A national postal operator buys by framework tender for its sorting halls. Staff there push loaded carts up to 15 km a shift, and back injuries are rising. It needs a low driverless vehicle that drives under a standing cart, takes hold of it, tows it along mapped routes and leaves it. The vehicle must also accept the operator's own shelf tops, which have four M8 bolts on 426 x 520 mm.

The carts stay as they are. Each has two sockets on its lengthwise centreline, 464 mm apart and 42 to 50 mm across. The socket mouths are 390 mm above the floor, and nothing hangs lower between the cart's wheels. Floors are dry and dusty. People walk everywhere, so ISO 3691-4 applies. Staff must be able to push a dead vehicle aside.

The maker, a sheet-metal and machine-building firm, will build 600 a year. It has no mill large enough for a frame of this size, and it has 60,000 euro for all tools.

| Target or limit | Value |
|---|---|
| Load, carried or on a towed cart | 300 kg |
| Steady pull, floor friction 0.5 | 300 N |
| Top speed | 1.4 m/s |
| Stop from top speed, any route | within 2 m |
| Ramps; floor steps | 5 %; 5 mm |
| Ground clearance | at least 20 mm |
| Length; width between cart wheels | 1,150; 800 mm |
| Turning circle | 1,200 mm |
| Position under a cart | ±5 mm |
| Mass | at most 180 kg |
| Work per charge | 12 h |
| Battery exchange | one person, 15 min |
| Enclosure; hall temperature | IP20; 10 to 40 °C |
| Price | 19,000 euro |

## Design

**Grip comes first**

The hard number is 300 N of pull at friction 0.5 from a vehicle of at most 180 kg. I plan for 159 kg. Its own rolling drag is 0.015 x 159 x 9.81 = 23 N, so the drive wheels must put down 323 N and need at least 646 N on them. That is over 40 % of the whole weight, and the mass limit leaves little room for ballast.

The turning circle settles where those wheels go. With an axle 130 mm from the tail of a metre-long body, the nose sweeps a circle of 1,740 mm. Two separately driven wheels amidships turn the body about its own middle. With rounded ends, a body 1,000 x 700 mm then needs about 1,030 mm. Four castors stand near the corners.

Six wheels on a stiff frame would leave the drive wheels hanging over a dip. Springs could press them down, but a spring set for the empty vehicle adds no grip under load. I choose a rocker on each side instead, with the drive wheel behind its pivot and the front castor ahead. The frame stands on the two pivots and the rear castors, so grip grows with load and nothing needs setting.

The pivot's place decides the share. The trailing castor touches 310 mm ahead of the axle. With the pivot midway, at 155, the drive wheels keep about 565 N under full pull, and friction 0.57 is needed. At 90 the outer pivot lug would lie in the tyre. At 110 the lug clears the tyre by 10 mm, and the wheels take (310 - 110) / 310 = 65 % of the pivot load.

I estimate 135 kg of frame centred 39 mm behind the axle, and 24 kg of rockers. That puts 755 N on the drive wheels at rest. The pull acts 405 mm up and takes off 300 x 330 / 480 x 0.65 = 134 N; traction under the pivots returns 323 x 75 / 310 = 78 N. About 700 N remains, so the pull needs friction 0.46.

The foot of a 5 % ramp asks the middle wheel to move 15.5 x 370 / 680 = 8.4 mm against the others. I allow 10 mm, which is 2.6 degrees of rocker, and rubber buffers end the swing.

**Drive units**

The worst regular duty is 459 kg up 5 % while gaining 0.3 m/s2: 225 N of slope, 68 N of drag and 138 N of acceleration. That is 215 N a wheel, or 16.1 N m at a radius of 75 mm. A 400 W servo of 1.27 N m through 15:1 at 90 % gives 17 N m, and 51 N m at its peak. At 3,000 rpm the wheel would run at 1.57 m/s, so 1.4 is in hand.

The laden wheel carries about 1.1 kN at the end of the gearbox shaft. I estimate that this weighs on the bearings like 1.5 kN at the shaft's middle. I therefore buy the gearbox with taper roller bearings, rated at 2.5 kN. A castor carries about 600 N of its 200 kg rating. With the load's centre 190 mm forward, the wheel takes 1.5 kN, like 2.0 kN at the shaft's middle, and a front castor 0.8 kN. The wheel is a sand-cast ductile iron hub with polyurethane moulded on.

The two units reach to within 18 mm of the centreline, so they cut the body in two. Most of the electrics go ahead of them. The 19 kg battery goes behind, where its weight holds the frame on its rear castors.

**A frame that is never milled**

Tube would need a plate at every mounting point. I use laser-cut and folded 5 mm S235: two webs, two side rails and a floor in two halves. Tabs in slots locate the plates, which keeps the weld fixture simple. Bridges of 10 mm plate carry pivots, buffers and rear castors. The pivot lugs are reamed in line after welding, and the posts are drilled and tapped from a jig.

Four posts take a top's load straight to the bridges. They pass through the 4 mm deck with 2.5 mm of play all round and end 4 mm above it, so the deck carries no payload.

An injection tool for a cover 700 mm wide would eat most of the tool money. The covers and the module's roof are therefore vacuum-formed ABS, and only small pieces get moulds. A side cover's outer screws sit 328 mm from its middle. Over 30 K it grows 0.8 mm there, so its holes are 7 mm for M5 screws.

**Taking hold of a cart**

Two pins rise from a module bolted to the posts. A 30 mm pin has 6 mm to spare each way in the smallest socket, enough for ±5. Raised, it tops out at 420 mm, 30 mm inside the socket. A stroke of 49 mm lowers it to 371, which passes 19 mm under the mouths.

An upright actuator would need its body length plus the stroke, and there is only about 100 mm between the module's tray and roof. A spring inside the hollow pin lifts it instead, so a pin that misses its socket simply yields. A worm gear motor pulls it down by a crank with a 24.5 mm throw. The spring asks at most 111 N x 24.5 mm = 2.7 N m. With a cart leaning on the pin at 300 N I estimate 7.8 N m, against 6 rated and 9 peak. The worm holds both ends without a brake.

The real load is a 300 kg cart that crosses 20 mm of socket play when the brakes alone stop the vehicle. I take 4.7 kN, still to be tested. Its lever above the upper bush is 62 mm, so the hollow pin sees 291 N m / 2,417 mm3 = 120 MPa, easy for C45. The tray under the pin brackets is worse, at an estimated 290 MPa near the screws. Bracket, tray and ribs are therefore S355.

**Stopping, wiring and service**

Every stop is a watched ramp of 0.7 m/s2, which takes 1.4² / 1.4 = 1.4 m. Of the brief's 2 m, the remaining 0.6 m allows 0.43 s of reaction. When the vehicle tows down a dusty 5 % ramp, grip gives only about 0.5 m/s2, and the same stop takes 1.96 + 0.6 = 2.56 m. The safety scanner at the nose therefore needs a 2.6 m field at top speed. At 1.0 m/s the stop takes 1.0 + 0.43 = 1.43 m and the field must be 1.5 m; at 0.6 m/s they are 0.62 and 0.7 m. The model still has 2.0, 1.1 and 0.5 m. The scanner's measuring error comes on top. Stop buttons also cut the drive contactor. A key releases the brakes for pushing.

Long leads run in clips along the webs, and motor leads have loops for the rockers. The module plugs in blind, led by two cone pins.

The frame is welded and coated first. Rockers with their motors come up from below, and the pivot shafts go in from the side. Wheels, castors, electrics, battery, deck, covers and module follow. A wheel comes off sideways once the side cover and its kick bar are off.

For the battery, take out two tail screws, loosen four side screws, unplug the light band and lift the tail cover away. Two M6 screws then free the tray. It slides out 270 mm to a plunger, which is pulled to let it go.

**Check against the brief**

The tail scanner, spacer frame, longer scanner fields, hand-held battery and further stop buttons asked for here aren't in the model yet. Its release waits for them all, for the load limits for shelf tops, and for the weighing and quotes named below.

- Load 300 kg: met in the drives and castors. A carried load's centre must stay within about 190 mm ahead of the posts' middle, and less under braking. That is the price of pivots so close to the axle. Each shelf top must therefore be marked with how high and how far forward its load may be centred. Both limits have to be worked out for a stop on the brakes alone and proved by a tip test; until then the carried load counts as missed.
- Pull 300 N: not shown. Friction 0.46 is too near 0.5 on estimated weights. The wheel loads must be weighed before release; 646 N must stay on the drive wheels under full pull.
- Speed 1.4 m/s: met.
- Stop within 2 m: to be tested on the level. Missed from top speed when towing down a dusty 5 % ramp, where it takes 2.56 m. Such ramps are therefore to be mapped at 1.0 m/s, from which the stop takes 1.43 m. The operator has yet to agree, so this stays open.
- Ramp 5 %: met in a steady climb, which needs friction 0.40 with a cart. Pulling away there at 0.3 m/s2 needs about 0.6, so on mapped ramps it starts at 0.1 m/s2. That adds only 46 N to the steady 293 and needs about 0.47, which hangs on the same weighing.
- Step 5 mm: to be tested.
- Ground clearance: met, 25 mm under the body and 23.5 mm under the castors' forks.
- Length and width: met, 1,001 x 706 mm over light bands and screw heads. Turning circle: met, about 1,030 mm.
- Cart sockets: met, with the pins 464 mm apart. Shelf tops: the bolts fit, but a flat top doesn't seat, so this is missed. The cone pins stand 34 mm and the connector 12 mm above its underside. Both stop buttons sit on the towing module, so a shelf top has none. A spacer frame 40 mm high must come with the vehicle: it clears the pins by 6 mm and carries two stop buttons within reach. Its section and the buttons' places have to be worked out from the outlines of the operator's tops. The nose scanner stands 24 mm above the frame, so a top may reach at most 380 mm ahead of the posts' middle.
- Position ±5 mm: the pins allow it; navigation is to be tested.
- Mass: met by estimate, 159 kg.
- 12 h: to be tested. 48 V x 40 Ah allows 160 W on average.
- Battery exchange and IP20: to be tested. ISO 3691-4: missed ahead until the scanner has its longer fields, and missed astern. Nothing looks there, so reversing is held to 0.3 m/s. That can still hurt someone, so the tail must get a safety scanner too; its place above the battery has to be worked out, and it takes 7 W of the 160. The stop buttons are missed too: under a cart they lie about 200 mm inside its wheels and 30 mm below its sockets, out of ready reach. Further buttons must be placed where a cart leaves them free.
- Pushing a dead vehicle aside: to be tested, with charge left and without. With a flat battery the key frees the brakes only while the charging socket gets 24 V, and a charger can't follow the vehicle. Each vehicle must therefore come with a hand-held 24 V battery of 1 Ah, kept charged beside the dock. Its plug fits the charging socket and leaves the two main poles empty. The brakes and the hand contactor draw 2 x 0.3 + 0.17 = 0.77 A, so it lasts over an hour.
- Hall temperature: the covers have room to grow; the electronics are to be tested.
- Price, and 60,000 euro for tools: not costed; both need quotes before release. Sheet metal, formed covers, bought drive units and springless suspension serve both.

design.py (build123d, millimetres) builds the pieces and their assembly, and ends with product, the parts list, where each made piece names the folder of its shop programs. Its other words: bodies: what moves as one, the first standing still; joins: how the copies of a body hold; joints: a tree, each at 0 in the pose drawn; stops: copies that meet at the end of a range; couples: gears, screws, belts and cables; followers: pushed along until they touch; rolls: how it runs on the floor; springs: their two ends; cables: drawn only; order: each copy with the way it comes from, and how far; show: about six seconds of the product at work; along: threaded on before the wire is fixed; carries: the load of its use; yearly: how many are made in a year; spec: the ratings, loads, sizes and flows of such a product; drives: what moves each axis; tools: tool points with their payload. Part 1 of 4:

FILE: design.py
"""The nose points to -y."""
import functools
import math
import re

from build123d import *


# ---- Skin of the base
LENGTH, WIDTH, CLEARANCE, DECK_Z = 1000, 700, 25, 230
NOSE_R, CORNER_R, BEVEL = 570, 80, 10  # the base turns within a circle of 1040
DECK_T, COVER_T, BLEND_R = 4, 3, 6
SEAM_Y, SEAM_GAP = 344, 1
BAND_Z, BAND_H, BAND_END_Y, GROOVE_DEEP, GROOVE_FLOOR, GROOVE_MOUTH = 204, 7, 360, 3, 9, 15
FLAT_Y, FLAT_W, FLAT_TOP, FLAT_BROW = 487, 196, 125, 160  # the flat in nose and tail, under its arched brow
SLOT_L, SLOT_H, SLOT_ZS = 170, 8, (58, 94)
BAND_LEAD_X, BAND_LEAD_D, TONGUE_T, TONGUE_H, TONGUE_ANGLE, TONGUE_LEAD = 200, 5, 5, 140, 40, 1.8
RECESS_L, RECESS_TOP, RECESS_DEEP, RECESS_BEVEL = 500, 155, 5, 12
SIDE_SCREW_Y, SIDE_SCREW_ZS, SILL_SCREW_Y, SILL_SCREW_Z = 328, (55, 175), 172, 42
FLAT_SCREW_X, FLAT_SCREW_Z = 88, 47
SIDE_SCREW_HOLE = 7  # the side covers grow 0.8 each way over 30 K
TOP_Z = DECK_Z - DECK_T
COVER_H = TOP_Z - 0.3 - CLEARANCE
NOSE_C = LENGTH / 2 - NOSE_R  # centre of the tail's arc
CORNER_X = WIDTH / 2 - CORNER_R
NOSE_ANGLE = math.degrees(math.asin(CORNER_X / (NOSE_R - CORNER_R)))
CORNER_Y = NOSE_C + (NOSE_R - CORNER_R) * math.cos(math.radians(NOSE_ANGLE))

# ---- Skin of the towing module, about its own middle
MODULE_Y, MODULE_W, MODULE_L, MODULE_R = 15, 496, 590, 22
MOUNT_X, MOUNT_Y = 213, 260  # four M8 on the deck
TRAY_Z, TRAY_T, WALL_T, ROOF_PLAY = DECK_Z + 4, 4, 1.5, 1
RIDGE_Z, RIDGE_X, PITCH, ROOF_T, ROOF_EDGE_R, ROOF_RIM_Z, ROOF_DRAFT = 345, 75, 15, 3, 7, 282, 3
WELL_D, WELL_Z, WELL_R = 32, 297, 5
PIN_Y, PIN_D, PIN_PROUD, COLLAR_D, COLLAR_T, RIDGE_SCREWS = 232, 30, 75, 70, 5, 84  # for cart sockets 42 to 50 across, their mouths 390 above the floor
EYE_AT, EYE_D = (52, -146), 18
WALL_EAVE_Z, WALL_RIDGE_Z = 294, 337
PANEL_DOWN, PANEL_W, PANEL_L, PANEL_R, PANEL_H, PANEL_T, PANEL_RIM, FIELD_H = 86, 166, 180, 10, 9, 2, 12, 6  # display panel, down the +x slope
SCREEN_AT, SCREEN_W, SCREEN_L = (-20, 0), 70, 96
PANEL_STOP_AT, PANEL_BUTTONS, FAR_STOP_DOWN = (48, -48), [(54, 20), (54, 54)], 108
SCANNER_Y, SCANNER_D, SCANNER_PROUD = -415, 96, 68
KEY_AT, DECK_BUTTONS, ANTENNA_AT = (88, -386), [(114, -418), (160, -422)], (205, 425)
MAIN_SWITCH_AT, MAIN_SWITCH_D, MAIN_SWITCH_PCD, MAIN_SWITCH_DEEP, STUD_PITCH = (-185, 408), 46, 57, 52, 28
CHARGE_SOCKET_AT, CHARGE_SOCKET_D, CHARGE_SOCKET_PCD, CHARGE_SOCKET_DEEP, DECK_FLANGE_T = (-258, 368), 30, 41, 32, 4
KEY_NOTCH = (3.2, 13)  # IEC 60947-5-1 key recess of a 22 hole: wide, and from the centre
HATCH_W, HATCH_L, HATCH_Y, HATCH_GAP, HATCH_HOLES, FINGER_D = 356, 244, -143, 0.5, (332, 200), 25  # over the electrics, under the module
NOSE_PLUG, HOOD, COUPLER_HOLES, COUPLER_FLANGE_T, COUPLER_DEEP, HOOD_H = (40, 14), (47, 21), 60, 2.5, 14, 20  # the module's blind-mate connector
LOCATORS, LOCATOR_D, LOCATOR_L, LOCATOR_CONE, LOCATOR_TIP, LOCATOR_PLAY = [(210, -190), (-210, 150)], 16, 38, 14, 4, 0.8  # unevenly placed, so the module seats one way only

# ---- Welded frame
PLATE_T, HEAVY_T, BRIDGE_T, FRAME_R, FLANGE_W, TAB_L, TAB_H, SLOT_PLAY = 5, 8, 10, 8, 45, 30, 4, 0.2
FLOOR_Z = CLEARANCE + PLATE_T
WEB_X, RAIL_X = 145, WIDTH / 2 - RECESS_DEEP - COVER_T  # outer faces
END_Y, TUNNEL_Y, OUTRIGGER_Y, RAIL_Y, WEB_FLANGE_Y = 461, 55, 185, 338, 375
BAY_W = RAIL_X - PLATE_T - WEB_X
BAY_X = WEB_X + BAY_W / 2
WEB_TABS, CROSS_TAB_X, ARCH_W, ARCH_Z = (-400, -120, 120, 400), 70, 100, 135
SHELF_Z, SHELF_Y = 170, 351
POST_D, POST_SPIGOT, POST_FOOT, POST_PLAY, POST_TAPPED, POST_DRILLED, PILOT_D, PILOT_DRILLED = 30, 16, 6, 2.5, 25, 30, 14.5, 4
BRIDGE_Z, BRIDGE_TABS, CASTOR_BRIDGE_TABS, BRIDGE_END_Y, PIVOT_BRIDGE_Y = 140, (110, 305), (225, 305), 405, 75  # the bridges' tabs lie in slots of web and rail
DECK_SCREWS = [(s * (RAIL_X - 32), y) for s in (1, -1) for y in (-300, 0, 300)] + [(s * (WEB_X + 27), y) for s in (1, -1) for y in (-350, 350)]
WINDOW, WEB_WAY, OUTRIGGER_WAY, WAY_R = (76, 76), (96, 40), (100, 30), 12  # cable ways
TUNNEL_WINDOW_AT, WEB_WAY_YS, WEB_WAY_Z, OUTRIGGER_WAY_Z, GUARD_T, GUARD_LEG = (88, 165), (0, -296, 296), 179, 199, 1.2, 3
PIVOT_WINDOW, PIVOT_WINDOW_Z, FUSE_WINDOW, FUSE_WINDOW_AT, FUSE_WINDOW_R = (366, 70), 91, (78, 52), (246, 146), 5  # in the side rails
CABLE_CLIP_YS, CABLE_CLIP_Z, CABLE_CLIP_D, CABLE_CLIP_W, CABLE_CLIP_T, CABLE_CLIP_REACH = (-205, -95, 95), 190, 9, 10, 1.5, 15  # P-clips hold the long leads to the webs, far from the tyres
WHEEL_WAY, KICK_L, KICK_H, KICK_Z, KICK_SCREW_Y = 164, 230, 24, 43, 100  # a wheel comes off through the side rail, once its kick bar is out

# ---- Running gear
# On each side a rocker carries the drive wheel and the front castor, and the frame stands on the two pivots and the rear castors.
# The pivots lie close before the tyres, so the drive wheels bear nearly half of the weight, laden or not, and grip for the full pull on the pins.
# The frame's weight keeps it on its rear castors, and the tyres skid before a steady push on a pin tips it.
TRACK, WHEEL_D, WHEEL_W, TREAD_T = 580, 150, 50, 8
AXLE_Z = WHEEL_D / 2
ARM_X, ARM_T, PIVOT_Y, SWING = 256, 12, -110, 2.6  # the swing follows a hump or dip of 10 mm between the castors; a 5 % ramp asks 8.4
PIVOT_D, PIVOT_TUBE_D, PIVOT_TUBE_L, PIVOT_BUSH_D, LUG_GAP, LUG_H, PIVOT_L = 20, 35, 70, 23, 74, 50, 100
LUG_TOP, LUG_TAB_Y = 45, -10  # from the pivot
ARM_CLAMP_HOLES = [(-65, 0), (62, 15)]  # they hold the arm on the mill's table
SEAT_W, SEAT_YS, SEAT_LAP = 104, (-385, -265), 14  # arm and castor seat are slotted into each other
BUFFER_D, BUFFER_H, BUFFER_STUD, TAIL_GAP = 30, 15, 10, 9.4
GEAR_D, GEAR_L, GEAR_PILOT, GEAR_PCD, SHAFT_D, SHAFT_FROM, SHAFT_TO = 80, 100, 60, 70, 20, 4, 40  # size 80 planetary gearbox, 15:1
MOTOR_W, MOTOR_L, BRAKE_L, ENCODER_L, RATIO = 60, 85, 27, 20, 15  # size 60 servo flange
GEAR_X = ARM_X - ARM_T / 2
HUB_D, HUB_BOSS_D, HUB_RIM_T, HUB_WEB_T, HUB_WEB_Z = WHEEL_D - 2 * TREAD_T, 44, 9, 10, -10
RIM_GROOVE_Z, RIM_GROOVE_W, RIM_GROOVE_DEEP, RIM_HOLES, RIM_HOLE_D, RIM_HOLE_DEEP = 14, 6, 1.5, 12, 7, 3  # they key the tread to the rim
KEY_W, KEY_L, KEY_SUNK, KEY_PROUD = 6, 28, 3.5, 2.8  # DIN 6885
CASTOR_X, CASTOR_Y, CASTOR_H, CASTOR_D, CASTOR_TRAIL, CASTOR_HOLES, CASTOR_ROOM = 230, 340, 105, 75, 30, (80, 60), 152
BRIDGE_TOP, PIVOT_BRIDGE_TOP = CASTOR_H + BRIDGE_T, BRIDGE_Z + BRIDGE_T
BUFFERS = [(CASTOR_X, -320), (ARM_X, 85)]  # over the castor seat; over the arm's tail, clear behind the risen tyre

# ---- Battery and electrics
RUNNER_X, RUNNER_W, RUNNER_T, RUNNER_L, RUNNER_Y, RUNNER_SCREWS, RUNNER_RAMP = 110, 20, 6, 360, 280, (-150, 150), 60
SLED_W, SLED_T, SLED_SIDE, SLED_END_H, SLED_Y, SLED_NOSE_Y, SLED_LEAD, LATCH_X, LATCH_Z = 276, 3, 30, 125, 104, 70, 14, 163, 130
BATTERY_W, BATTERY_L, BATTERY_H, BATTERY_Y, BATTERY_HOLES = 262, 340, 160, 265, (140, 280)
DOCK_Z, DOCK_HOLES_X, POLE_PITCH, POLE_D, SLEEVE_D, SIGNAL_D, SIGNAL_PITCH = 160, 36, 24, 8, 12, 2, 5  # the battery's blind-mate socket
SHROUD, SHROUD_L, SLEEVE_SUNK = (44, 22), 23, 7
SLED_Z = FLOOR_Z + RUNNER_T
HOLD_DOWN_L, HOLD_DOWN_H, HOLD_DOWN_T, HOLD_DOWN_Y, HOLD_DOWN_SCREWS = 360, 18, 6, 275, (-150, 0, 150)
HOLD_DOWN_Z = SLED_Z + SLED_SIDE + 1 + HOLD_DOWN_H / 2  # the tray's sides slide under two rails
CATCH_Y, CATCH_Z, CATCH_D, DRAW = 425, 55, 6, 270  # an index plunger stops the tray when it is drawn so far
BLOCK_W, BLOCK_Z, BLOCK_H, BLOCK_SCREW_Z, CONTACT_L, CONTACT_H, CONTACT_T, CONTACT_SUNK, CONTACT_SCREW_X = 196, 31, 82, 76, 180, 12, 8, 12, 50
BLOCK_T, CONTACT_SLOT, HEAD_POCKET, TERMINAL_X, LONG_STANDOFF = FLAT_Y - COVER_T - END_Y, CONTACT_H + 0.4, (10, 8), 25, 20
LEVEL_Z, LEVEL_T, LEVEL_SCREWS, SCANNER_HOLES = 185, 5, [(55, -20), (-55, -20), (0, 56)], 60
PANEL_PLATE_W, PANEL_PLATE_L, PANEL_PLATE_T, PANEL_PLATE_Y = 270, 282, 8, -209
PANEL_PLATE_SCREWS = [(s * 78, y) for s in (1, -1) for y in (-238, -340)] + [(s * 78, -76) for s in (1, -1)]
GEAR_PLATE_Z = FLOOR_Z + PANEL_PLATE_T
DRIVE_ATS, CONTACTOR_AT, CHARGE_RELAY_AT, PRECHARGE_AT, BUS_AT = [(113, -145), (-113, -145)], (-50, -112), (-112, -290), (45, -102), (45, -140)
CONVERTER_AT, SAFETY_AT, POWER_BOARD_AT = (0, -192), (112, -288), (0, -285)
DRIVE_HOLES, CONTACTOR_HOLES, BUS_HOLES, FUSE_HOLES, CONVERTER_HOLES, SAFETY_HOLES = 128, 58, 76, 88, 118, 108
BOX_X, FRONT_BOX_Y, FRONT_BOX_HOLES, REAR_BOX_Y, REAR_BOX_HOLES = 241, 332, (72, 114), 350, (0, 92)  # units on the bridges
FUSE_AT, HAND_RELAY_AT = (-285, FUSE_WINDOW_AT[0]), (-224, 228)  # on the right rear bridge; the fuses face a window of the side rail
BAND_PLUG_AT, BAND_PLUG_HOLES = (420, 130), 48  # on each web's end, behind an end cover
BOARD_L, BOARD_W, BOARD_T, BOARD_HOLES, STANDOFF_H, PIN_BOARD_AT = 130, 80, 1.6, (120, 70), 8, (-95, 0)
POWER_PLUGS = {"supply": (-48, 29), "right brake": (-35, 31), "module": (-17, 29), "safety": (19, 29), "left brake": (48, 31), "socket": (54, -3),
               "controller": (-32, -31), "relays": (-2, -31), "front band": (12, -31), "rear band": (22, -31), "deck": (40, -31)}
PIN_PLUGS = {"front motor": (-46, 30), "front up": (-32, 30), "front down": (-18, 30), "far stop": (0, 30), "rear down": (18, 30), "rear up": (32, 30), "rear motor": (46, 30), "cart sensor": (-46, -30),
             "loom": (-26, -30), "near stop": (-6, -30), "stops": (8, -30), "display": (23, -30), "button 3": (36, -30), "button 4": (46, -30)}

# ---- Pin units
STROKE, CRANK_T, CRANK_X, CRANK_HUB_R = 49, 10, 41, 13
SPRING_PIN_D, SPRING_PIN_L, SPRING_PIN_WALL, SPRING_PIN_CHAMFER, SPRING_PIN_SLOT = 4, 24, 0.8, 0.75, 0.48  # the crank's cross pin, ISO 8752
ROLLER_D, ROLLER_W, ROLLER_STUD_D, ROLLER_STUD_L, ROLLER_THREAD = 16, 11, 6, 16, 8  # cam follower KR16
WORM_BOX, WORM_BOX_X, WORM_MOTOR_D, WORM_MOTOR_L, WORM_SHAFT_D, WORM_SHAFT_L, WORM_BOSS_D = (66, 46, 42), -11, 42, 62, 12, 24, 18
WORM_TAPPED, DRIVER_HOLE = 8, 9
HAT_T, HAT_R, HAT_X, HAT_L = 6, 14, 65, 98  # the bracket takes the blow of a cart that overruns in an emergency stop
HAT_FOOT_L, HAT_FOOT_W, HAT_FOOT_T, HAT_FOOT_YS, HAT_SCREW_X = 186, 20, 10, (-108, 46), 82  # its feet lie next to a rib and the end wall
GUIDE_D, GUIDE_BORE, GUIDE_PCD, BUSH_L, WIPER_D, WIPER_T = 44, 34, 57, 20, 37, 4
LEDGE_T, LEDGE_W, KEEPER_X, KEEPER_D, KEEPER_HOLE, SWITCH_Y, SWITCH_GAP = 8, 68, -36, 10, 10.5, -16, 1
FOOT_TAPPED, FOOT_DRILLED = 15, 18  # M5 in the spring stem and in the keeper rod
PIN_SEAT, PIN_PRESS, PIN_TAIL, PIN_GROOVE, PIN_BORE, PIN_BORE_L, PIN_PLAY = 24, 0.04, 3.5, 22.9, 16, 115, 0.07
OVERTRAVEL = 1.5  # between the crank's lowest point and the pin's stop, so that the crank never jams
PIN_SPRING_D, PIN_SPRING_WIRE, PIN_SPRING_COILS, PIN_SPRING_FREE, STEM_D, STEM_L, STEM_FOOT_D = 15, 1.8, 50, 236, 10.8, 100, 25  # 66 N raised, 111 N lowered
WORM_HOLES = [(x, y) for x in (-35, 13) for y in (-15, 15)]
SPACER_D, SPACER_SPIGOT = 25, 14
RIB_T, RIB_X, RIB_Y, RIB_WAY, RIB_WAY_AT = 3, 235, 105, (126, 62), (76, 279)
SADDLE_T, SADDLE_L, SADDLE_W, STANDS_CLEAR = 2, 36, 40, 1  # ribs and saddles stand clear until the roof is pressed
BEZEL_SCREWS, SCREEN_SCREWS, ROOF_WINDOW, WINDOW_R, BOSS_DROP = (150, 164), (60, 116), (134, 150), 6, 4.5
COLLAR_HOLE, ROOF_HOLES = COLLAR_D + 2, {"ridge": 5.5, "mount": 16, "eye": 18.5, "bezel": 3.5, "stop": 22.5}
TRAY_TOP, HAT_TOP = TRAY_Z + TRAY_T, RIDGE_Z - ROOF_T
LEDGE_TOP = HAT_TOP + COLLAR_T - WIPER_T - 2 * BUSH_L  # the raised pin's ledge lies against its guide
CRANK_Z = LEDGE_TOP + ROLLER_D / 2 - STROKE / 2
PIN_Z = LEDGE_TOP - LEDGE_T - PIN_TAIL
PIN_L = RIDGE_Z + PIN_PROUD - PIN_Z
STEM_FOOT_H = PIN_Z - STROKE - OVERTRAVEL - TRAY_TOP
PIN_SPRING_L = PIN_Z + PIN_BORE_L - TRAY_TOP - STEM_FOOT_H
SWITCH_EARLY = 1  # each end switch sees the ledge so far before the end of its stroke
SWITCH_ZS = (LEDGE_TOP - SWITCH_EARLY, LEDGE_TOP - LEDGE_T - STROKE + SWITCH_EARLY)

UP, DOWN = (Align.CENTER, Align.CENTER, Align.MIN), (Align.CENTER, Align.CENTER, Align.MAX)
SIDES = (1, -1)
CORNERS = [(1, -1), (-1, -1), (1, 1), (-1, 1)]
CLEAR = {3: 3.4, 4: 4.5, 5: 5.5, 6: 6.6, 8: 9, 10: 11}  # clearance holes
PITCHES = {3: 0.5, 4: 0.7, 5: 0.8, 6: 1, 8: 1.25, 10: 1.5}


def tan(degrees):
    return math.tan(math.radians(degrees))


def grid(dx, dy, at=(0, 0)):
    """The four corners of a hole pattern."""
    return [(at[0] + sx * dx / 2, at[1] + sy * dy / 2) for sx, sy in CORNERS]


def pair(place, dx=0, dy=0):
    return [(place[0] + s * dx / 2, place[1] + s * dy / 2) for s in SIDES]


BOARD_POSTS_AT = grid(*BOARD_HOLES)


def ring(d, count, start=45):
    """Holes on a pitch circle."""
    return [(d / 2 * math.cos(a), d / 2 * math.sin(a)) for a in (math.radians(start + 360 * k / count) for k in range(count))]


def mirrored(half):
    """The corners of an outline that is symmetric about x = 0."""
    return [*half, *[(-x, *rest) for x, *rest in half[::-1] if x]]


def outline(corners, plane=Plane.XY):
    """A face through corners (x, y) or, rounded, (x, y, radius)."""
    with BuildSketch() as sketch:
        area = sum(a[0] * b[1] - a[1] * b[0] for a, b in zip(corners, [*corners[1:], corners[0]]))
        Polygon(*[c[:2] for c in (corners if area > 0 else corners[::-1])], align=None)
        for x, y, r in (c for c in corners if len(c) > 2 and c[2]):
            fillet(sketch.vertices().sort_by_distance((x, y, 0))[0], r)
    return plane * sketch.sketch


def beside(line, by):
    """The line of corners (x, y, radius) that runs at a distance to the left of this one."""
    ways = [(Vector(b[:2]) - Vector(a[:2])).normalized() for a, b in zip(line, line[1:])]
    corners = []
    for (x, y, *r), a, b in zip(line, [ways[0], *ways], [*ways, ways[-1]]):
        shift = Vector(-a.Y - b.Y, a.X + b.X) * (by / (1 + a.dot(b)))
        corners.append((x + shift.X, y + shift.Y, r[0] - math.copysign(1, a.cross(b).Z) * by if r else 0))
    return corners


def strip(line, t, plane=Plane.XY):
    """The section of a bent sheet: one face follows the line, and the metal lies to its left."""
    return outline([*line, *beside(line, t)[::-1]], plane)


def plan(inset):
    """The base seen from above, so far inside its skin."""
    with BuildSketch() as sketch:
        with Locations((0, NOSE_C)):
            Circle(NOSE_R - inset)
        with Locations((0, -NOSE_C)):
            Circle(NOSE_R - inset, mode=Mode.INTERSECT)
        Rectangle(WIDTH - 2 * inset, 2 * LENGTH, mode=Mode.INTERSECT)
        fillet(sketch.vertices().filter_by(lambda v: abs(v.X) > CORNER_X), CORNER_R - inset)
    return sketch.sketch


def turned(corners):
    """The half section (radius, z) of a round piece."""
    return outline(corners, Plane.XZ)


def at(x, y, z, way=(0, 0, 1), x_dir=None):
    """The place whose z axis points that way."""
    return Plane((x, y, z), x_dir=x_dir or ((0, 1, 0) if way[0] else (1, 0, 0)), z_dir=way).location


def tabs(middles):
    """Corners of the locating tabs under a plate's lower edge, from left to right."""
    return [c for m in middles for c in ((m - TAB_L / 2, FLOOR_Z), (m - TAB_L / 2, FLOOR_Z - TAB_H), (m + TAB_L / 2, FLOOR_Z - TAB_H), (m + TAB_L / 2, FLOOR_Z))]


def bridge_edge(x, reach, middles):
    """Corners of the tabs on a bridge's edge at x, in the order given."""
    way = math.copysign(TAB_L / 2, reach)
    return [c for m in middles for c in ((x, m - way), (x + reach, m - way), (x + reach, m + way), (x, m + way))]


def slope(side, down):
    """A place on the roof, so far down one slope, in the module's coordinates."""
    return Pos(side * RIDGE_X, 0, RIDGE_Z) * Rot(0, side * PITCH, 0) * Pos(side * down, 0)


# ================================================================ Covers

def skirt_line(inset, groove):
    """The skirt's section (outward from the plan, z), so far under the skin. It runs on past the trimmed edges."""
    line = [(0, 0), (0, TOP_Z - BEVEL, BLEND_R), (-3 * BEVEL, TOP_Z + 2 * BEVEL)]
    if groove:
        lip = [(0, -GROOVE_MOUTH / 2, BLEND_R), (-GROOVE_DEEP, -GROOVE_FLOOR / 2, 1), (-GROOVE_DEEP, GROOVE_FLOOR / 2, 1), (0, GROOVE_MOUTH / 2, BLEND_R)]
        line[1:1] = [(x, BAND_Z + z, r * 2 / 3) for x, z, r in lip]
    return beside(line, inset)


def round_the_tail(section):
    """A section (outward from the plan, z) led round the tail: a corner, the long arc, a corner."""
    with BuildPart() as run:
        arcs = [(CORNER_X, CORNER_Y, CORNER_R, 0, 90 - NOSE_ANGLE), (0, NOSE_C, NOSE_R, 90 - NOSE_ANGLE, 2 * NOSE_ANGLE), (-CORNER_X, CORNER_Y, CORNER_R, 90 + NOSE_ANGLE, 90 - NOSE_ANGLE)]
        for x, y, radius, start, angle in arcs:
            revolve(Pos(x, y) * Rot(0, 0, start) * Pos(radius, 0) * outline(section, Plane.XZ), Axis((x, y, 0), (0, 0, 1)), angle)
    return run.part


def skirt_section(inset, groove):
    line = skirt_line(inset, groove)
    return [*line, (-5 * BEVEL, line[-1][1]), (-5 * BEVEL, 0)]


@functools.cache
def end_body(inset):
    """The tail as a solid, so far under its skin."""
    rise = LENGTH / 2 - FLAT_Y
    with BuildPart() as body:
        add(round_the_tail(skirt_section(inset, True)))
        extrude(plan(4 * BEVEL), amount=skirt_line(inset, True)[-1][1])
        split(bisect_by=Plane.XZ.offset(-CORNER_Y), keep=Keep.BOTTOM)
        with BuildPart(mode=Mode.SUBTRACT):
            brow = beside([(FLAT_Y, -BEVEL), (FLAT_Y, FLAT_TOP, 10), (FLAT_Y + 1.5 * rise, FLAT_TOP + 1.5 * (FLAT_BROW - FLAT_TOP))], inset)
            extrude(outline([*brow, (LENGTH, brow[-1][1]), (LENGTH, -BEVEL)], Plane.YZ), amount=FLAT_W, both=True)
            cheek = beside([(FLAT_W / 2 + 3 * rise, FLAT_Y + 2 * rise), (FLAT_W / 2 - 3 * rise / 2, FLAT_Y - rise)], inset)
            extrude(outline(mirrored([c[:2] for c in cheek]), Plane.XY.offset(-BEVEL)), amount=DECK_Z, mode=Mode.INTERSECT)
    return body.part


def make_end_cover():
    with BuildPart() as cover:
        add(end_body(0))
        add(end_body(COVER_T), mode=Mode.SUBTRACT)
        with Locations((0, SEAM_Y + SEAM_GAP / 2, CLEARANCE)):
            Box(2 * WIDTH, LENGTH, COVER_H, align=(Align.CENTER, Align.MIN, Align.MIN), mode=Mode.INTERSECT)
        with BuildSketch(Plane.XZ.offset(-LENGTH / 2)):
            with Locations(*[(0, z) for z in SLOT_ZS]):  # charge contacts at the nose, battery vents at the tail
                SlotOverall(SLOT_L, SLOT_H)
            with Locations(*[(s * FLAT_SCREW_X, FLAT_SCREW_Z) for s in SIDES]):
                Circle(CLEAR[5] / 2)
            with Locations((BAND_LEAD_X, BAND_Z)):  # the light band's lead
                Circle(BAND_LEAD_D / 2)
        extrude(amount=60, mode=Mode.SUBTRACT)
    return cover.part


def make_light_band():
    """LED strip in an opal sleeve, as it lies in the groove."""
    with BuildPart() as band:
        low, high = BAND_Z - BAND_H / 2, BAND_Z + BAND_H / 2
        add(round_the_tail([(-GROOVE_DEEP, low), (0.3, low, 1), (0.3, high, 1), (-GROOVE_DEEP, high)]))
        split(bisect_by=Plane.XZ.offset(-BAND_END_Y), keep=Keep.BOTTOM)
    return band.part


def tongue_blank():
    inner, straight = CORNER_R - COVER_T - TONGUE_T, CORNER_Y - SIDE_SCREW_Y + 10
    with BuildPart() as tongue:
        with BuildSketch(Plane.XZ):
            with Locations((inner + TONGUE_T / 2, 0)):
                Rectangle(TONGUE_T, TONGUE_H)
        revolve(axis=Axis.Z, revolution_arc=TONGUE_ANGLE)
        with BuildSketch(Plane.YZ.offset(inner)):
            Rectangle(straight, TONGUE_H, align=(Align.MAX, Align.CENTER))
            with Locations(*[(-straight, s * (SIDE_SCREW_ZS[1] - SIDE_SCREW_ZS[0]) / 2) for s in SIDES]):
                SlotCenterToCenter(20, 6, mode=Mode.SUBTRACT)
        extrude(amount=TONGUE_T)
    return tongue.part


def make_cover_tongue():
    """Glued into an end cover's corner; its forks slide under the side screws. Its origin is the corner's centre"""
    with BuildPart() as tongue:
        add(tongue_blank())
        chamfer(tongue.edges().filter_by(Axis.Z).group_by(Axis.Y)[0], TONGUE_LEAD)
    return tongue.part


@functools.cache
def side_body(inset):
    """The +x flank as a solid, so far under its skin."""
    section, floor = skirt_section(inset, False), WIDTH / 2 - RECESS_DEEP
    with BuildPart() as body:
        extrude(Pos(WIDTH / 2, 0) * outline(section, Plane.XZ), amount=CORNER_Y, both=True)
        for s in SIDES:
            revolve(Pos(WIDTH / 2, s * CORNER_Y) * outline(section, Plane.XZ), Axis((CORNER_X, s * CORNER_Y, 0), (0, 0, s)), 90 - NOSE_ANGLE)
        with BuildPart(mode=Mode.SUBTRACT):
            brow = beside([(floor, -BEVEL), (floor, RECESS_TOP, 10), (floor + 2 * RECESS_DEEP, RECESS_TOP + 2 * RECESS_BEVEL)], inset)
            extrude(outline([*brow, (WIDTH, brow[-1][1]), (WIDTH, -BEVEL)], Plane.XZ), amount=RECESS_L, both=True)
            cheek = beside([(floor - 2 * RECESS_DEEP, RECESS_L / 2 - 4 * RECESS_BEVEL), (floor + 2 * RECESS_DEEP, RECESS_L / 2 + 4 * RECESS_BEVEL)], inset)
            extrude(outline([*[c[:2] for c in cheek], *[(x, -y) for x, y, _ in cheek[::-1]]], Plane.XY.offset(-BEVEL)), amount=DECK_Z, mode=Mode.INTERSECT)
    return body.part


SIDE_SCREWS = [(s * SIDE_SCREW_Y, z) for s in SIDES for z in SIDE_SCREW_ZS]
SILL_SCREWS = [(s * SILL_SCREW_Y, SILL_SCREW_Z) for s in SIDES]


def make_side_cover():
    with BuildPart() as cover:
        add(side_body(0))
        add(side_body(COVER_T), mode=Mode.SUBTRACT)
        with Locations((0, 0, CLEARANCE)):
            Box(2 * WIDTH, 2 * SEAM_Y - SEAM_GAP, COVER_H, align=UP, mode=Mode.INTERSECT)
        with BuildSketch(Plane.YZ.offset(WIDTH / 2)):
            with Locations(*SIDE_SCREWS, *SILL_SCREWS):
                Circle(SIDE_SCREW_HOLE / 2)
        extrude(amount=-20, mode=Mode.SUBTRACT)
    return cover.part


def roof_z(x):
    return RIDGE_Z - max(abs(x) - RIDGE_X, 0) * tan(PITCH)


MOUNTS = grid(2 * MOUNT_X, 2 * MOUNT_Y)


@functools.cache
def roof_body(inset):
    """The roof as a solid, so far under its skin, from 20 below its rim."""
    foot, gap = ROOF_RIM_Z - 20, WALL_T + ROOF_PLAY
    with BuildPart() as body:
        with BuildSketch(Plane.XY.offset(foot)):
            grow = 20 * tan(ROOF_DRAFT) - gap - inset
            RectangleRounded(MODULE_W + 2 * grow, MODULE_L + 2 * grow, MODULE_R + grow)
        extrude(amount=RIDGE_Z - foot + 5, taper=ROOF_DRAFT)
        eave = MODULE_W / 2 + 10
        gable = beside([(eave, roof_z(eave)), (RIDGE_X, RIDGE_Z, 20), (-RIDGE_X, RIDGE_Z, 20), (-eave, roof_z(eave))], inset)
        extrude(outline([*gable, (-eave, 0), (eave, 0)], Plane.XZ), amount=MODULE_L, both=True, mode=Mode.INTERSECT)
        tops = body.faces().filter_by(lambda f: f.normal_at().Z > 0.9)
        rim = [e for f in tops for e in f.edges() if sum(e in g.edges() for g in tops) == 1]
        fillet(rim, ROOF_EDGE_R - inset)
        well = beside([(0, WELL_Z), (WELL_D / 2, WELL_Z, 1), (WELL_D / 2 + 30 * tan(5), WELL_Z + 30)], -inset)
        for x, y in MOUNTS:
            revolve(Pos(x, y) * outline([*well, (0, well[-1][1])], Plane.XZ), Axis((x, y, 0), (0, 0, 1)), mode=Mode.SUBTRACT)
            mouth = body.edges().filter_by(lambda e: math.dist((x, y), tuple(e @ 0.5)[:2]) < WELL_D / 2 + 6 and all(abs((e @ u).Z - roof_z((e @ u).X) + inset / math.cos(math.radians(PITCH))) < 0.05 for u in (0.2, 0.7)))
            fillet(mouth, WELL_R - inset)
    return body.part


PANEL = slope(1, PANEL_DOWN)
RIDGE_HOLES = [p for s in SIDES for p in grid(RIDGE_SCREWS, RIDGE_SCREWS, (0, s * PIN_Y))]
WINDOW_X = PANEL.position.X


def make_roof():
    with BuildPart() as roof:
        add(roof_body(0))
        add(roof_body(ROOF_T), mode=Mode.SUBTRACT)
        split(bisect_by=Plane.XY.offset(ROOF_RIM_Z))
        with BuildSketch(Plane.XY.offset(RIDGE_Z)):
            with Locations((0, PIN_Y), (0, -PIN_Y)):
                Circle(COLLAR_HOLE / 2)
            with Locations(*RIDGE_HOLES):
                Circle(ROOF_HOLES["ridge"] / 2)
            with Locations(*MOUNTS):
                Circle(ROOF_HOLES["mount"] / 2)
            with Locations(EYE_AT):
                Circle(ROOF_HOLES["eye"] / 2)
            with Locations((WINDOW_X, 0)):  # under the display panel
                RectangleRounded(*ROOF_WINDOW, WINDOW_R)
        extrude(amount=ROOF_RIM_Z + 5 - RIDGE_Z, mode=Mode.SUBTRACT)
        with Locations(*[PANEL * Pos(*p) for p in grid(*BEZEL_SCREWS)]):
            Hole(ROOF_HOLES["bezel"] / 2, ROOF_T + 0.2)
        with Locations(slope(-1, FAR_STOP_DOWN)):
            Hole(ROOF_HOLES["stop"] / 2, ROOF_T + 0.2)
    return roof.part


HATCH_SCREWS = grid(*HATCH_HOLES, (0, HATCH_Y))
COUPLER_SCREWS = pair((0, 0), COUPLER_HOLES)
FLANGE_SCREWS = [(x + u, y + v) for (x, y), pcd in ((MAIN_SWITCH_AT, MAIN_SWITCH_PCD), (CHARGE_SOCKET_AT, CHARGE_SOCKET_PCD)) for u, v in ring(pcd, 4)]


def make_deck():
    with BuildPart() as deck:
        with BuildSketch():
            add(plan(BEVEL))
            with Locations(*[(x, y + MODULE_Y) for x, y in MOUNTS]):
                Circle(POST_D / 2 + POST_PLAY, mode=Mode.SUBTRACT)
            for places, d in [([(0, SCANNER_Y)], SCANNER_D + 4), ([KEY_AT], 22.3), (DECK_BUTTONS, 19.2), ([ANTENNA_AT], 12.5), ([MAIN_SWITCH_AT], MAIN_SWITCH_D + 1), ([CHARGE_SOCKET_AT], CHARGE_SOCKET_D + 1),
                              (FLANGE_SCREWS + pair((0, MODULE_Y), COUPLER_HOLES), 4)]:
                with Locations(*places):
                    Circle(d / 2, mode=Mode.SUBTRACT)
            with Locations(KEY_AT):
                Rectangle(*KEY_NOTCH, align=(Align.CENTER, Align.MIN), mode=Mode.SUBTRACT)
            with Locations((0, MODULE_Y)):
                RectangleRounded(NOSE_PLUG[0] + 1, NOSE_PLUG[1] + 1, 3, mode=Mode.SUBTRACT)
            with Locations((0, HATCH_Y)):
                RectangleRounded(HATCH_W + 2 * HATCH_GAP, HATCH_L + 2 * HATCH_GAP, 12 + HATCH_GAP, mode=Mode.SUBTRACT)
        extrude(amount=DECK_T)
        with Locations(*[(x, y, DECK_T) for x, y in DECK_SCREWS]):
            CounterSinkHole(CLEAR[4] / 2, 4.5, counter_sink_angle=90)
        with Locations(*[at(x, y + MODULE_Y, 0, (0, 0, -1)) for x, y in LOCATORS]):
            CounterSinkHole(CLEAR[5] / 2, 5.6, DECK_T, 90)
    return deck.part


def make_hatch():
    """Lies on the webs' flanges, flush with the deck"""
    with BuildPart() as hatch:
        with BuildSketch():
            RectangleRounded(HATCH_W, HATCH_L, 12)
            with Locations((0, HATCH_L / 2 - FINGER_D)):
                Circle(FINGER_D / 2, mode=Mode.SUBTRACT)
        extrude(amount=DECK_T)
        with Locations(*[(x, y, DECK_T) for x, y in grid(*HATCH_HOLES)]):
            CounterSinkHole(CLEAR[4] / 2, 4.5, counter_sink_angle=90)
    return hatch.part


# ================================================================ Frame
# Upright plates are drawn with their height above the floor as y.

CASTORS = [(sx * CASTOR_X, sy * CASTOR_Y) for sx, sy in CORNERS]
RUNNER_HOLES = [(s * RUNNER_X, RUNNER_Y + y) for s in SIDES for y in RUNNER_SCREWS]


def floor_half(end):
    """The floor toward the nose (-1) or the tail (1). The rockers are lifted in between the two, and through the front one."""
    inner, outer, reach, beyond = CASTOR_X - CASTOR_ROOM / 2, RAIL_X - 20, BUFFERS[1][1] + 40, CASTOR_X + CASTOR_ROOM / 2
    bay = [(inner, reach, 8), (outer, reach, 8)] if end > 0 else [(inner, CASTOR_Y, 0), (beyond, CASTOR_Y, 0), (beyond, OUTRIGGER_Y + 30, 30), (outer, OUTRIGGER_Y, 30)]
    edge = [(inner, TUNNEL_Y - 10, 8), *bay, (outer, WHEEL_WAY / 2, 8), (WIDTH, WHEEL_WAY / 2, 0), (WIDTH, END_Y, 0)]
    with BuildPart() as floor:
        with BuildSketch():
            add(plan(WIDTH / 2 - RAIL_X))
            add(outline(mirrored([(x, end * y, r) for x, y, r in edge])), mode=Mode.INTERSECT)
            with Locations(*CASTORS):
                Circle(CASTOR_ROOM / 2, mode=Mode.SUBTRACT)
            with Locations((0, RUNNER_Y)):  # air for the battery
                RectangleRounded(2 * RUNNER_X - 50, RUNNER_L - 50, 20, mode=Mode.SUBTRACT)
            with Locations(*[(s * (WEB_X - PLATE_T / 2), y) for s in SIDES for y in WEB_TABS]):
                Rectangle(PLATE_T + SLOT_PLAY, TAB_L + SLOT_PLAY, mode=Mode.SUBTRACT)
            with Locations(*grid(2 * CROSS_TAB_X, 2 * TUNNEL_Y + PLATE_T), *pair((0, OUTRIGGER_Y + PLATE_T / 2), 2 * BAY_X)):
                Rectangle(TAB_L + SLOT_PLAY, PLATE_T + SLOT_PLAY, mode=Mode.SUBTRACT)
            with Locations(*RUNNER_HOLES, *PANEL_PLATE_SCREWS):
                Circle(4 / 2, mode=Mode.SUBTRACT)
        extrude(amount=PLATE_T)
    return floor.part


def make_front_floor():
    return floor_half(-1)


def make_rear_floor():
    return floor_half(1)


def top_flange(length):
    """The folded top of a web or rail that lies from x = 0 to PLATE_T; the flange points to +x."""
    line = [(0, TOP_Z - FRAME_R - PLATE_T - 10), (0, TOP_Z, FRAME_R + PLATE_T), (FLANGE_W, TOP_Z)]
    with BuildPart() as flange:
        extrude(strip(line[::-1], PLATE_T, Plane.XZ), amount=length / 2, both=True)
    return flange.part


FOLD_Z = TOP_Z - FRAME_R - PLATE_T - 10
BRIDGE_SLOTS = mirrored([(y, BRIDGE_Z + BRIDGE_T / 2) for y in BRIDGE_TABS] + [(y, CASTOR_H + BRIDGE_T / 2) for y in CASTOR_BRIDGE_TABS])  # webs and rails serve on either side


def make_web():
    """The +x web; its origin is on its inner face."""
    edge = [(-END_Y, FLOOR_Z), *tabs(WEB_TABS[:2]), (-ARCH_W / 2, FLOOR_Z), (-ARCH_W / 2, ARCH_Z, 25), (ARCH_W / 2, ARCH_Z, 25), (ARCH_W / 2, FLOOR_Z), *tabs(WEB_TABS[2:]), (END_Y, FLOOR_Z)]
    shoulder = [(END_Y, SHELF_Z + 5, 3), (WEB_FLANGE_Y, SHELF_Z + 5, 15), (WEB_FLANGE_Y, FOLD_Z)]
    with BuildPart() as web:
        with BuildSketch(Plane.YZ):
            add(outline([*edge, *mirrored(shoulder)]))
            with Locations(*[(y, WEB_WAY_Z) for y in WEB_WAY_YS]):
                RectangleRounded(*WEB_WAY, WAY_R, mode=Mode.SUBTRACT)
            with Locations(*BRIDGE_SLOTS):
                Rectangle(TAB_L + SLOT_PLAY, BRIDGE_T + SLOT_PLAY, mode=Mode.SUBTRACT)
            with Locations(*pair(BAND_PLUG_AT, dy=BAND_PLUG_HOLES), *mirrored([(HOLD_DOWN_Y + y, HOLD_DOWN_Z) for y in HOLD_DOWN_SCREWS]),
                           *mirrored([(y, CABLE_CLIP_Z) for y in CABLE_CLIP_YS if y < 0])):
                Circle(4 / 2, mode=Mode.SUBTRACT)
            with Locations((CATCH_Y, CATCH_Z)):  # M12 x 1.5
                Circle(12 / 2, mode=Mode.SUBTRACT)
        extrude(amount=PLATE_T)
        add(top_flange(2 * WEB_FLANGE_Y))
        with Locations(*[(x - WEB_X + PLATE_T, y, TOP_Z) for x, y in DECK_SCREWS + HATCH_SCREWS + [(x, -y) for x, y in HATCH_SCREWS] if 0 < x < BAY_X]):
            Hole(4 / 2, PLATE_T)
    return web.part


def make_side_rail():
    """The -x rail; its origin is on its outer face."""
    with BuildPart() as rail:
        with BuildSketch(Plane.YZ):
            add(outline(mirrored([(RAIL_Y, FLOOR_Z), (RAIL_Y, FOLD_Z)])))
            with Locations((0, PIVOT_WINDOW_Z)):
                RectangleRounded(*PIVOT_WINDOW, WAY_R, mode=Mode.SUBTRACT)
            RectangleRounded(WHEEL_WAY, 2 * (WHEEL_D + 10), WAY_R, mode=Mode.SUBTRACT)
            with Locations(*mirrored([FUSE_WINDOW_AT])):
                RectangleRounded(*FUSE_WINDOW, FUSE_WINDOW_R, mode=Mode.SUBTRACT)
            with Locations(*BRIDGE_SLOTS):
                Rectangle(TAB_L + SLOT_PLAY, BRIDGE_T + SLOT_PLAY, mode=Mode.SUBTRACT)
            with Locations(*SIDE_SCREWS, *SILL_SCREWS):
                Circle(5 / 2, mode=Mode.SUBTRACT)
        extrude(amount=PLATE_T)
        add(top_flange(2 * RAIL_Y))
        with Locations(*[(x + RAIL_X, y, TOP_Z) for x, y in DECK_SCREWS if x < -BAY_X]):
            Hole(4 / 2, PLATE_T)
        with Locations(*[at(0, s * KICK_SCREW_Y, KICK_Z, (-1, 0, 0)) for s in SIDES]):
            CounterSinkHole(CLEAR[5] / 2, 5.6, PLATE_T, 90)
    return rail.part


def make_kick_bar():
    """Closes the side rail's foot beside a wheel, and backs the side cover there."""
    with BuildPart() as bar:
        with BuildSketch():
            RectangleRounded(KICK_L, KICK_H, 5)
            with GridLocations(2 * KICK_SCREW_Y, 0, 2, 1):
                Circle(5 / 2, mode=Mode.SUBTRACT)
        extrude(amount=HEAVY_T)
    return bar.part


def make_tunnel_bulkhead():
    half = WEB_X - PLATE_T
    with BuildPart() as bulkhead:
        with BuildSketch():
            add(outline([(-half, FLOOR_Z), *tabs((-CROSS_TAB_X, CROSS_TAB_X)), (half, FLOOR_Z), (half, TOP_Z - 10), (-half, TOP_Z - 10)]))
            with Locations(*mirrored([TUNNEL_WINDOW_AT])):
                RectangleRounded(*WINDOW, WAY_R, mode=Mode.SUBTRACT)
            with Locations((0, DOCK_Z)):
                RectangleRounded(54, 26, 5, mode=Mode.SUBTRACT)
            with Locations((DOCK_HOLES_X, DOCK_Z), (-DOCK_HOLES_X, DOCK_Z)):
                Circle(4 / 2, mode=Mode.SUBTRACT)
        extrude(amount=PLATE_T)
    return bulkhead.part


BLOCK_SCREWS = [(s * FLAT_SCREW_X, BLOCK_SCREW_Z) for s in SIDES]
CONTACT_SCREWS = [(s * CONTACT_SCREW_X, z) for z in SLOT_ZS for s in SIDES]
TERMINALS = [(s * TERMINAL_X, z) for s, z in zip(SIDES, SLOT_ZS)]  # minus, plus


def make_nose_bulkhead():
    """Its folded top is the scanner's shelf; its origin is on its front face."""
    with BuildPart() as bulkhead:
        extrude(strip([(END_Y - SHELF_Y, SHELF_Z), (0, SHELF_Z, FRAME_R + PLATE_T), (0, FLOOR_Z)], PLATE_T, Plane.YZ), amount=WEB_X - PLATE_T, both=True)
        with BuildSketch(Plane.XZ):
            with Locations(*BLOCK_SCREWS):
                Circle(5 / 2)
            with Locations((0, sum(SLOT_ZS) / 2)):  # room round the live screws and terminals
                RectangleRounded(2 * CONTACT_SCREW_X + 24, SLOT_ZS[1] - SLOT_ZS[0] + 24, 11)
        extrude(amount=-PLATE_T, mode=Mode.SUBTRACT)
        with Locations(*[(x, END_Y + SCANNER_Y + y, SHELF_Z) for x, y in LEVEL_SCREWS]):
            Hole(5 / 2, PLATE_T)
    return bulkhead.part


def make_outrigger():
    half, top = BAY_W / 2, TOP_Z - PLATE_T
    with BuildPart() as outrigger:
        with BuildSketch():
            add(outline([(-half, FLOOR_Z), *tabs((0,)), (half, FLOOR_Z), *mirrored([(half, top - 10), (half - 10, top)])]))
            with Locations((0, OUTRIGGER_WAY_Z)):
                RectangleRounded(*OUTRIGGER_WAY, WAY_R, mode=Mode.SUBTRACT)
            with Locations((0, AXLE_Z - 5)):
                SlotOverall(130, 34, mode=Mode.SUBTRACT)
        extrude(amount=PLATE_T)
    return outrigger.part


def make_pivot_lug():
    """About the pivot; it hangs from the pivot bridge. The bore is reamed in line after welding."""
    r, top, a, b = LUG_H / 2, BRIDGE_Z - AXLE_Z, LUG_TAB_Y - TAB_L / 2, LUG_TAB_Y + TAB_L / 2
    with BuildPart() as lug:
        with BuildSketch():
            add(outline([(r, -r, r - 3), (r, top), (b, top), (b, top + TAB_H), (a, top + TAB_H), (a, top), (-LUG_TOP, top), (3 - r, -r, r - 3)]))
            Circle(PIVOT_D / 2, mode=Mode.SUBTRACT)
        extrude(amount=HEAVY_T / 2, both=True)
    return lug.part


def make_latch_post():
    with BuildPart() as post:
        with BuildSketch():
            add(outline([(WEB_X, FLOOR_Z), (LATCH_X + 15, FLOOR_Z), (LATCH_X + 15, LATCH_Z + 20, 8), (WEB_X, LATCH_Z + 20)]))
            with Locations((LATCH_X, LATCH_Z)):
                Circle(6 / 2, mode=Mode.SUBTRACT)
        extrude(amount=HEAVY_T / 2, both=True)
    return post.part


def corner_bridge(start, middles, post_y, holes, lugs=()):
    """Drawn for the corner at +x, +y; it is turned over for the other side."""
    rail = WEB_X + BAY_W
    with BuildPart() as bridge:
        with BuildSketch():
            add(outline([(WEB_X, start), (rail, start), *bridge_edge(rail, TAB_H, middles), (rail, CASTOR_Y + 25, 20), (CASTOR_X + 60, BRIDGE_END_Y, 20), (WEB_X, BRIDGE_END_Y), *bridge_edge(WEB_X, -TAB_H, middles[::-1])]))
            for places, d in [([(MOUNT_X, post_y)], POST_SPIGOT + SLOT_PLAY), *holes]:
                with Locations(*places):
                    Circle(d / 2, mode=Mode.SUBTRACT)
            for place in lugs:
                with Locations(place):
                    Rectangle(HEAVY_T + SLOT_PLAY, TAB_L + SLOT_PLAY, mode=Mode.SUBTRACT)
        extrude(amount=BRIDGE_T / 2, both=True)
    return bridge.part


def make_pivot_bridge():
    """Over a rocker's front half: it carries the pivot lugs, a buffer, a mounting post and the controller or the speaker."""
    holes = [(grid(*FRONT_BOX_HOLES, (BOX_X, FRONT_BOX_Y)), 4), ([(BUFFERS[0][0], -BUFFERS[0][1])], 8)]
    return corner_bridge(PIVOT_BRIDGE_Y, BRIDGE_TABS, MOUNT_Y - MODULE_Y, holes, pair((ARM_X, -PIVOT_Y - LUG_TAB_Y), LUG_GAP + HEAVY_T))


REAR_BOX_SCREWS = [*pair((BOX_X, REAR_BOX_Y), dy=REAR_BOX_HOLES[1]), *pair(FUSE_AT, dy=FUSE_HOLES), *pair(HAND_RELAY_AT, CONTACTOR_HOLES)]

def make_rear_castor_bridge():
    holes = [([(abs(x), y) for x, y in REAR_BOX_SCREWS], 4), (grid(*CASTOR_HOLES, (CASTOR_X, CASTOR_Y)), 8)]
    return corner_bridge(OUTRIGGER_Y + PLATE_T, CASTOR_BRIDGE_TABS, MOUNT_Y + MODULE_Y, holes)


def make_buffer_bridge():
    """Over a rocker's tail."""
    (x, y), rail, tab = BUFFERS[1], WEB_X + BAY_W, BRIDGE_TABS[:1]
    near, far = tab[0] - TAB_L / 2 - 10, tab[0] + TAB_L / 2 + 10
    with BuildPart() as bridge:
        with BuildSketch():
            add(outline([(WEB_X, near), (x - 20, y - 16, 20), (x + 20, y - 16, 20), (rail, near), *bridge_edge(rail, TAB_H, tab), (rail, far), (WEB_X, far), *bridge_edge(WEB_X, -TAB_H, tab)]))
            with Locations((x, y)):
                Circle(8 / 2, mode=Mode.SUBTRACT)
        extrude(amount=BRIDGE_T / 2, both=True)
    return bridge.part


POST_L, FRONT_POST_L = TRAY_Z - BRIDGE_TOP, TRAY_Z - PIVOT_BRIDGE_TOP
POINT = tan(31)  # of a 118 degree drill


def post(length):
    """Carries the payload from above the deck straight down to a bridge. The M8 and the pilot bore in its top are cut in one jig after welding."""
    r, s, p, floor = POST_D / 2, POST_SPIGOT / 2, PILOT_D / 2, length - PILOT_DRILLED
    hole = [(p, length), (p, floor), (4, floor - (p - 4) * POINT), (4, length - POST_TAPPED), (3.4, length - POST_TAPPED), (3.4, length - POST_DRILLED), (0, length - POST_DRILLED - 3.4 * POINT)]
    with BuildPart() as part:
        revolve(turned([(0, -POST_FOOT), (s - 0.5, -POST_FOOT), (s, 0.5 - POST_FOOT), (s, 0), (r, 0), (r, length - 1), (r - 1, length), *hole]))
    return part.part


def make_mounting_post():
    return post(POST_L)


def make_front_mounting_post():
    return post(FRONT_POST_L)


# ================================================================ Rockers and wheels

def make_arm_plate():
    """The rocker's beam, about the wheel's axle; x runs to the tail."""
    r, tail, root, tip = GEAR_D / 2 + 7, BUFFERS[1][1] + BUFFER_D / 2, SEAT_YS[1] - SEAT_LAP, SEAT_YS[1] - 2 * SEAT_LAP
    low, high, pad = CASTOR_H - AXLE_Z, BRIDGE_TOP - AXLE_Z, BRIDGE_Z - BUFFER_H - TAIL_GAP - AXLE_Z
    jaws = [(tip, r + 3, 3), (tip, high + 0.1), (root, high + 0.1), (root, low - 0.1), (tip, low - 0.1), (tip, low - 14, 4)]
    with BuildPart() as arm:
        with BuildSketch():
            add(outline([*jaws, (root + 30, low - 20, 60), (PIVOT_Y - 25, -33, 80), (-15, -r, 80), (28, -r, 50), (tail, 12, 20), (tail, pad, 3), (45, pad, 20), (20, r + 3, 30)]))
            Circle(GEAR_PILOT / 2, mode=Mode.SUBTRACT)
            with Locations(*ring(GEAR_PCD, 4), *ARM_CLAMP_HOLES):
                Circle(CLEAR[6] / 2, mode=Mode.SUBTRACT)
            with Locations((PIVOT_Y, 0)):
                Circle(PIVOT_TUBE_D / 2 + 0.1, mode=Mode.SUBTRACT)
        extrude(amount=ARM_T / 2, both=True)
    return arm.part


def make_pivot_tube():
    with BuildPart() as tube:
        Cylinder(PIVOT_TUBE_D / 2, PIVOT_TUBE_L)
        Hole(PIVOT_BUSH_D / 2)
        chamfer(tube.edges().filter_by(GeomType.CIRCLE), 0.8)
    return tube.part


def make_castor_seat():
    """About the castor's axis, for the left rocker; it is turned over for the right one."""
    front, rear = (y + CASTOR_Y for y in SEAT_YS)
    with BuildPart() as seat:
        with BuildSketch():
            with Locations((0, (front + rear) / 2)):
                RectangleRounded(SEAT_W, rear - front, 10)
            with Locations((ARM_X - CASTOR_X, rear)):
                Rectangle(ARM_T + SLOT_PLAY, 2 * SEAT_LAP, mode=Mode.SUBTRACT)
            with GridLocations(*CASTOR_HOLES, 2, 2):
                Circle(8 / 2, mode=Mode.SUBTRACT)
        extrude(amount=BRIDGE_T / 2, both=True)
    return seat.part


CLIP_Z, CLIP_SLOT, CLIP_GROOVE = LUG_GAP / 2 + HEAVY_T + 0.5, 1.3, 19  # DIN 471, 20 x 1.2; the clips stand clear of the welded lugs


def make_pivot_shaft():
    r, g, end = PIVOT_D / 2 - 0.015, CLIP_GROOVE / 2, PIVOT_L / 2
    half = [(r, CLIP_Z), (g, CLIP_Z), (g, CLIP_Z + CLIP_SLOT), (r, CLIP_Z + CLIP_SLOT), (r, end - 1), (r - 1, end), (0, end)]
    with BuildPart() as shaft:
        revolve(turned([*half, *[(x, -z) for x, z in half[::-1]]]))
    return shaft.part


def sleeve(outer, inner, length):
    with BuildPart() as tube:
        Cylinder(outer / 2, length, align=UP)
        Cylinder(inner / 2, length, align=UP, mode=Mode.SUBTRACT)
    return tube.part


HUB_IN, HUB_OUT = GEAR_X + SHAFT_FROM - TRACK / 2, GEAR_X + SHAFT_TO + 1 - TRACK / 2  # the boss, from the wheel's middle


def hub_section(stock=0):
    """The casting's half section, with so much stock on the faces that are turned; the flask parts in the middle of its web."""
    rim, boss, w, web, lean, mid = HUB_D / 2 - HUB_RIM_T, HUB_BOSS_D / 2, WHEEL_W / 2 + stock, HUB_WEB_T / 2, tan(3), HUB_WEB_Z
    low, high, outer = HUB_IN - stock, HUB_OUT + stock, HUB_D / 2 + stock
    crown = [(outer, -w), (outer + (w - mid) * tan(1.5), mid), (outer, w)] if stock else [(outer, -w), (outer, w)]
    return [(0, low), (boss + (low - mid) * lean, low), (boss - web * lean, mid - web, 4), (rim + web * lean, mid - web, 4), (rim + (w + mid) * lean, -w), *crown,
            (rim + (w - mid) * lean, w), (rim + web * lean, mid + web, 4), (boss - web * lean, mid + web, 4), (boss - (high - mid) * lean, high), (0, high)]


RIM_HOLES_AT = ring(HUB_D, RIM_HOLES, 15)


def make_wheel_hub():
    """Its boss reaches through the arm plate to the shaft's shoulder."""
    r, h = HUB_D / 2, RIM_HOLE_D / 2
    peg = revolve(turned([(0, 1), (h, 1), (h, -RIM_HOLE_DEEP), (0, -RIM_HOLE_DEEP - h * POINT)]), Axis.Z)
    with BuildPart() as hub:
        revolve(turned(hub_section()))
        with BuildSketch(Plane.XZ):
            with Locations(*pair((r, 0), dy=2 * RIM_GROOVE_Z)):
                Rectangle(2 * RIM_GROOVE_DEEP, RIM_GROOVE_W)
        revolve(axis=Axis.Z, mode=Mode.SUBTRACT)
        with Locations(*[at(x, y, 0, (x, y, 0), (0, 0, 1)) for x, y in RIM_HOLES_AT]):
            add(peg, mode=Mode.SUBTRACT)
        Hole(SHAFT_D / 2)
        chamfer(hub.edges().filter_by(GeomType.CIRCLE).filter_by(lambda e: abs(e.radius - SHAFT_D / 2) < 0.01), 0.5)
        Box(SHAFT_D / 2 + KEY_PROUD, KEY_W, 2 * WHEEL_W, align=(Align.MIN, Align.CENTER, Align.CENTER), mode=Mode.SUBTRACT)
    return hub.part


def make_tread():
    """Slightly crowned polyurethane, moulded onto the blasted and primed rim, and into its grooves and holes."""
    r, w, root, hub = WHEEL_D / 2, WHEEL_W / 2, HUB_D / 2 - 2 * RIM_HOLE_DEEP, make_wheel_hub()
    with BuildPart() as tread:
        revolve(turned([(root, -w), (r - w * tan(1.5), -w, 3), (r, 0), (r - w * tan(1.5), w, 3), (root, w)]))
        add(hub, mode=Mode.SUBTRACT)
    return tread.part


# ================================================================ Battery bay, charge block, plates

BATTERY_SCREWS = grid(*BATTERY_HOLES, (0, BATTERY_Y))


def make_runner():
    """Its tail end is a ramp for the tray."""
    end = RUNNER_L / 2
    with BuildPart() as runner:
        extrude(outline([(-end, 0), (end, 0), (end - RUNNER_T * tan(RUNNER_RAMP), RUNNER_T), (-end, RUNNER_T)], Plane.YZ), amount=RUNNER_W / 2, both=True)
        with Locations(*[(0, y, RUNNER_T) for y in RUNNER_SCREWS]):  # the heads lie 0.5 under the sliding face
            CounterSinkHole(CLEAR[4] / 2, 5, counter_sink_angle=90)
    return runner.part


def make_hold_down_rail():
    """Keeps the drawn tray from tipping; both ends lead its side in."""
    end, h = HOLD_DOWN_L / 2, HOLD_DOWN_H / 2
    with BuildPart() as rail:
        with BuildSketch():
            add(outline(mirrored([(end - 20, -h, 10), (end, 0, 2), (end, h, 2)])))
        extrude(amount=HOLD_DOWN_T)
        with Locations(*[(x, 0, HOLD_DOWN_T) for x in HOLD_DOWN_SCREWS]):
            CounterSinkHole(CLEAR[4] / 2, 4.5, counter_sink_angle=90)
    return rail.part


def make_battery_tray():
    """Its origin is under its sole. The tapered nose leads it between the webs; the end plate has a hand hold and is screwed to the latch posts."""
    half, r, end = SLED_W / 2, 2 * SLED_T, END_Y + SLED_T
    with BuildPart() as tray:
        channel = strip([(-half, SLED_SIDE), (-half, 0, r), (half, 0, r), (half, SLED_SIDE)], SLED_T, Plane.XZ.offset(-SLED_Y))
        extrude(channel, amount=END_Y - 20 - SLED_Y, dir=(0, 1, 0))
        with BuildSketch():
            add(outline(mirrored([(half - SLED_LEAD, SLED_NOSE_Y, 5), (half, SLED_Y - 10, 5), (half, SLED_Y - 4), (half - r - SLED_T, SLED_Y - 4), (half - r - SLED_T, SLED_Y)])))
        extrude(amount=SLED_T)
        with BuildSketch(Plane.YZ.offset(half)):  # for the catch
            with Locations((CATCH_Y - DRAW / 2 + 1, CATCH_Z - SLED_Z)):
                SlotCenterToCenter(DRAW + 2, CATCH_D + 2)
        extrude(amount=-SLED_T, mode=Mode.SUBTRACT)
        extrude(strip([(END_Y - 20, 0), (end, 0, r), (end, 25)], SLED_T, Plane.YZ), amount=half - 12, both=True)
        with BuildSketch(Plane.XZ.offset(-end)):
            add(outline(mirrored([(half - 12, 25), (LATCH_X + 12, LATCH_Z - SLED_Z - 20, 10), (LATCH_X + 12, SLED_END_H, 10)])))
            with Locations((0, SLED_END_H - 30)):
                SlotOverall(110, 28, mode=Mode.SUBTRACT)
            with Locations(*[(s * LATCH_X, LATCH_Z - SLED_Z) for s in SIDES]):
                Circle(CLEAR[6] / 2, mode=Mode.SUBTRACT)
        extrude(amount=SLED_T)
        with BuildSketch(Plane.XZ.offset(-end)):
            with Locations(*[(s * FLAT_SCREW_X, FLAT_SCREW_Z - SLED_Z) for s in SIDES]):
                Circle(CLEAR[5] / 2)
        extrude(amount=SLED_T, mode=Mode.SUBTRACT)
        with Locations(*[(x, y, SLED_T) for x, y in BATTERY_SCREWS]):
            Hole(CLEAR[6] / 2, SLED_T)
    return tray.part


FLAT_SCREWS = [(s * FLAT_SCREW_X, FLAT_SCREW_Z) for s in SIDES]
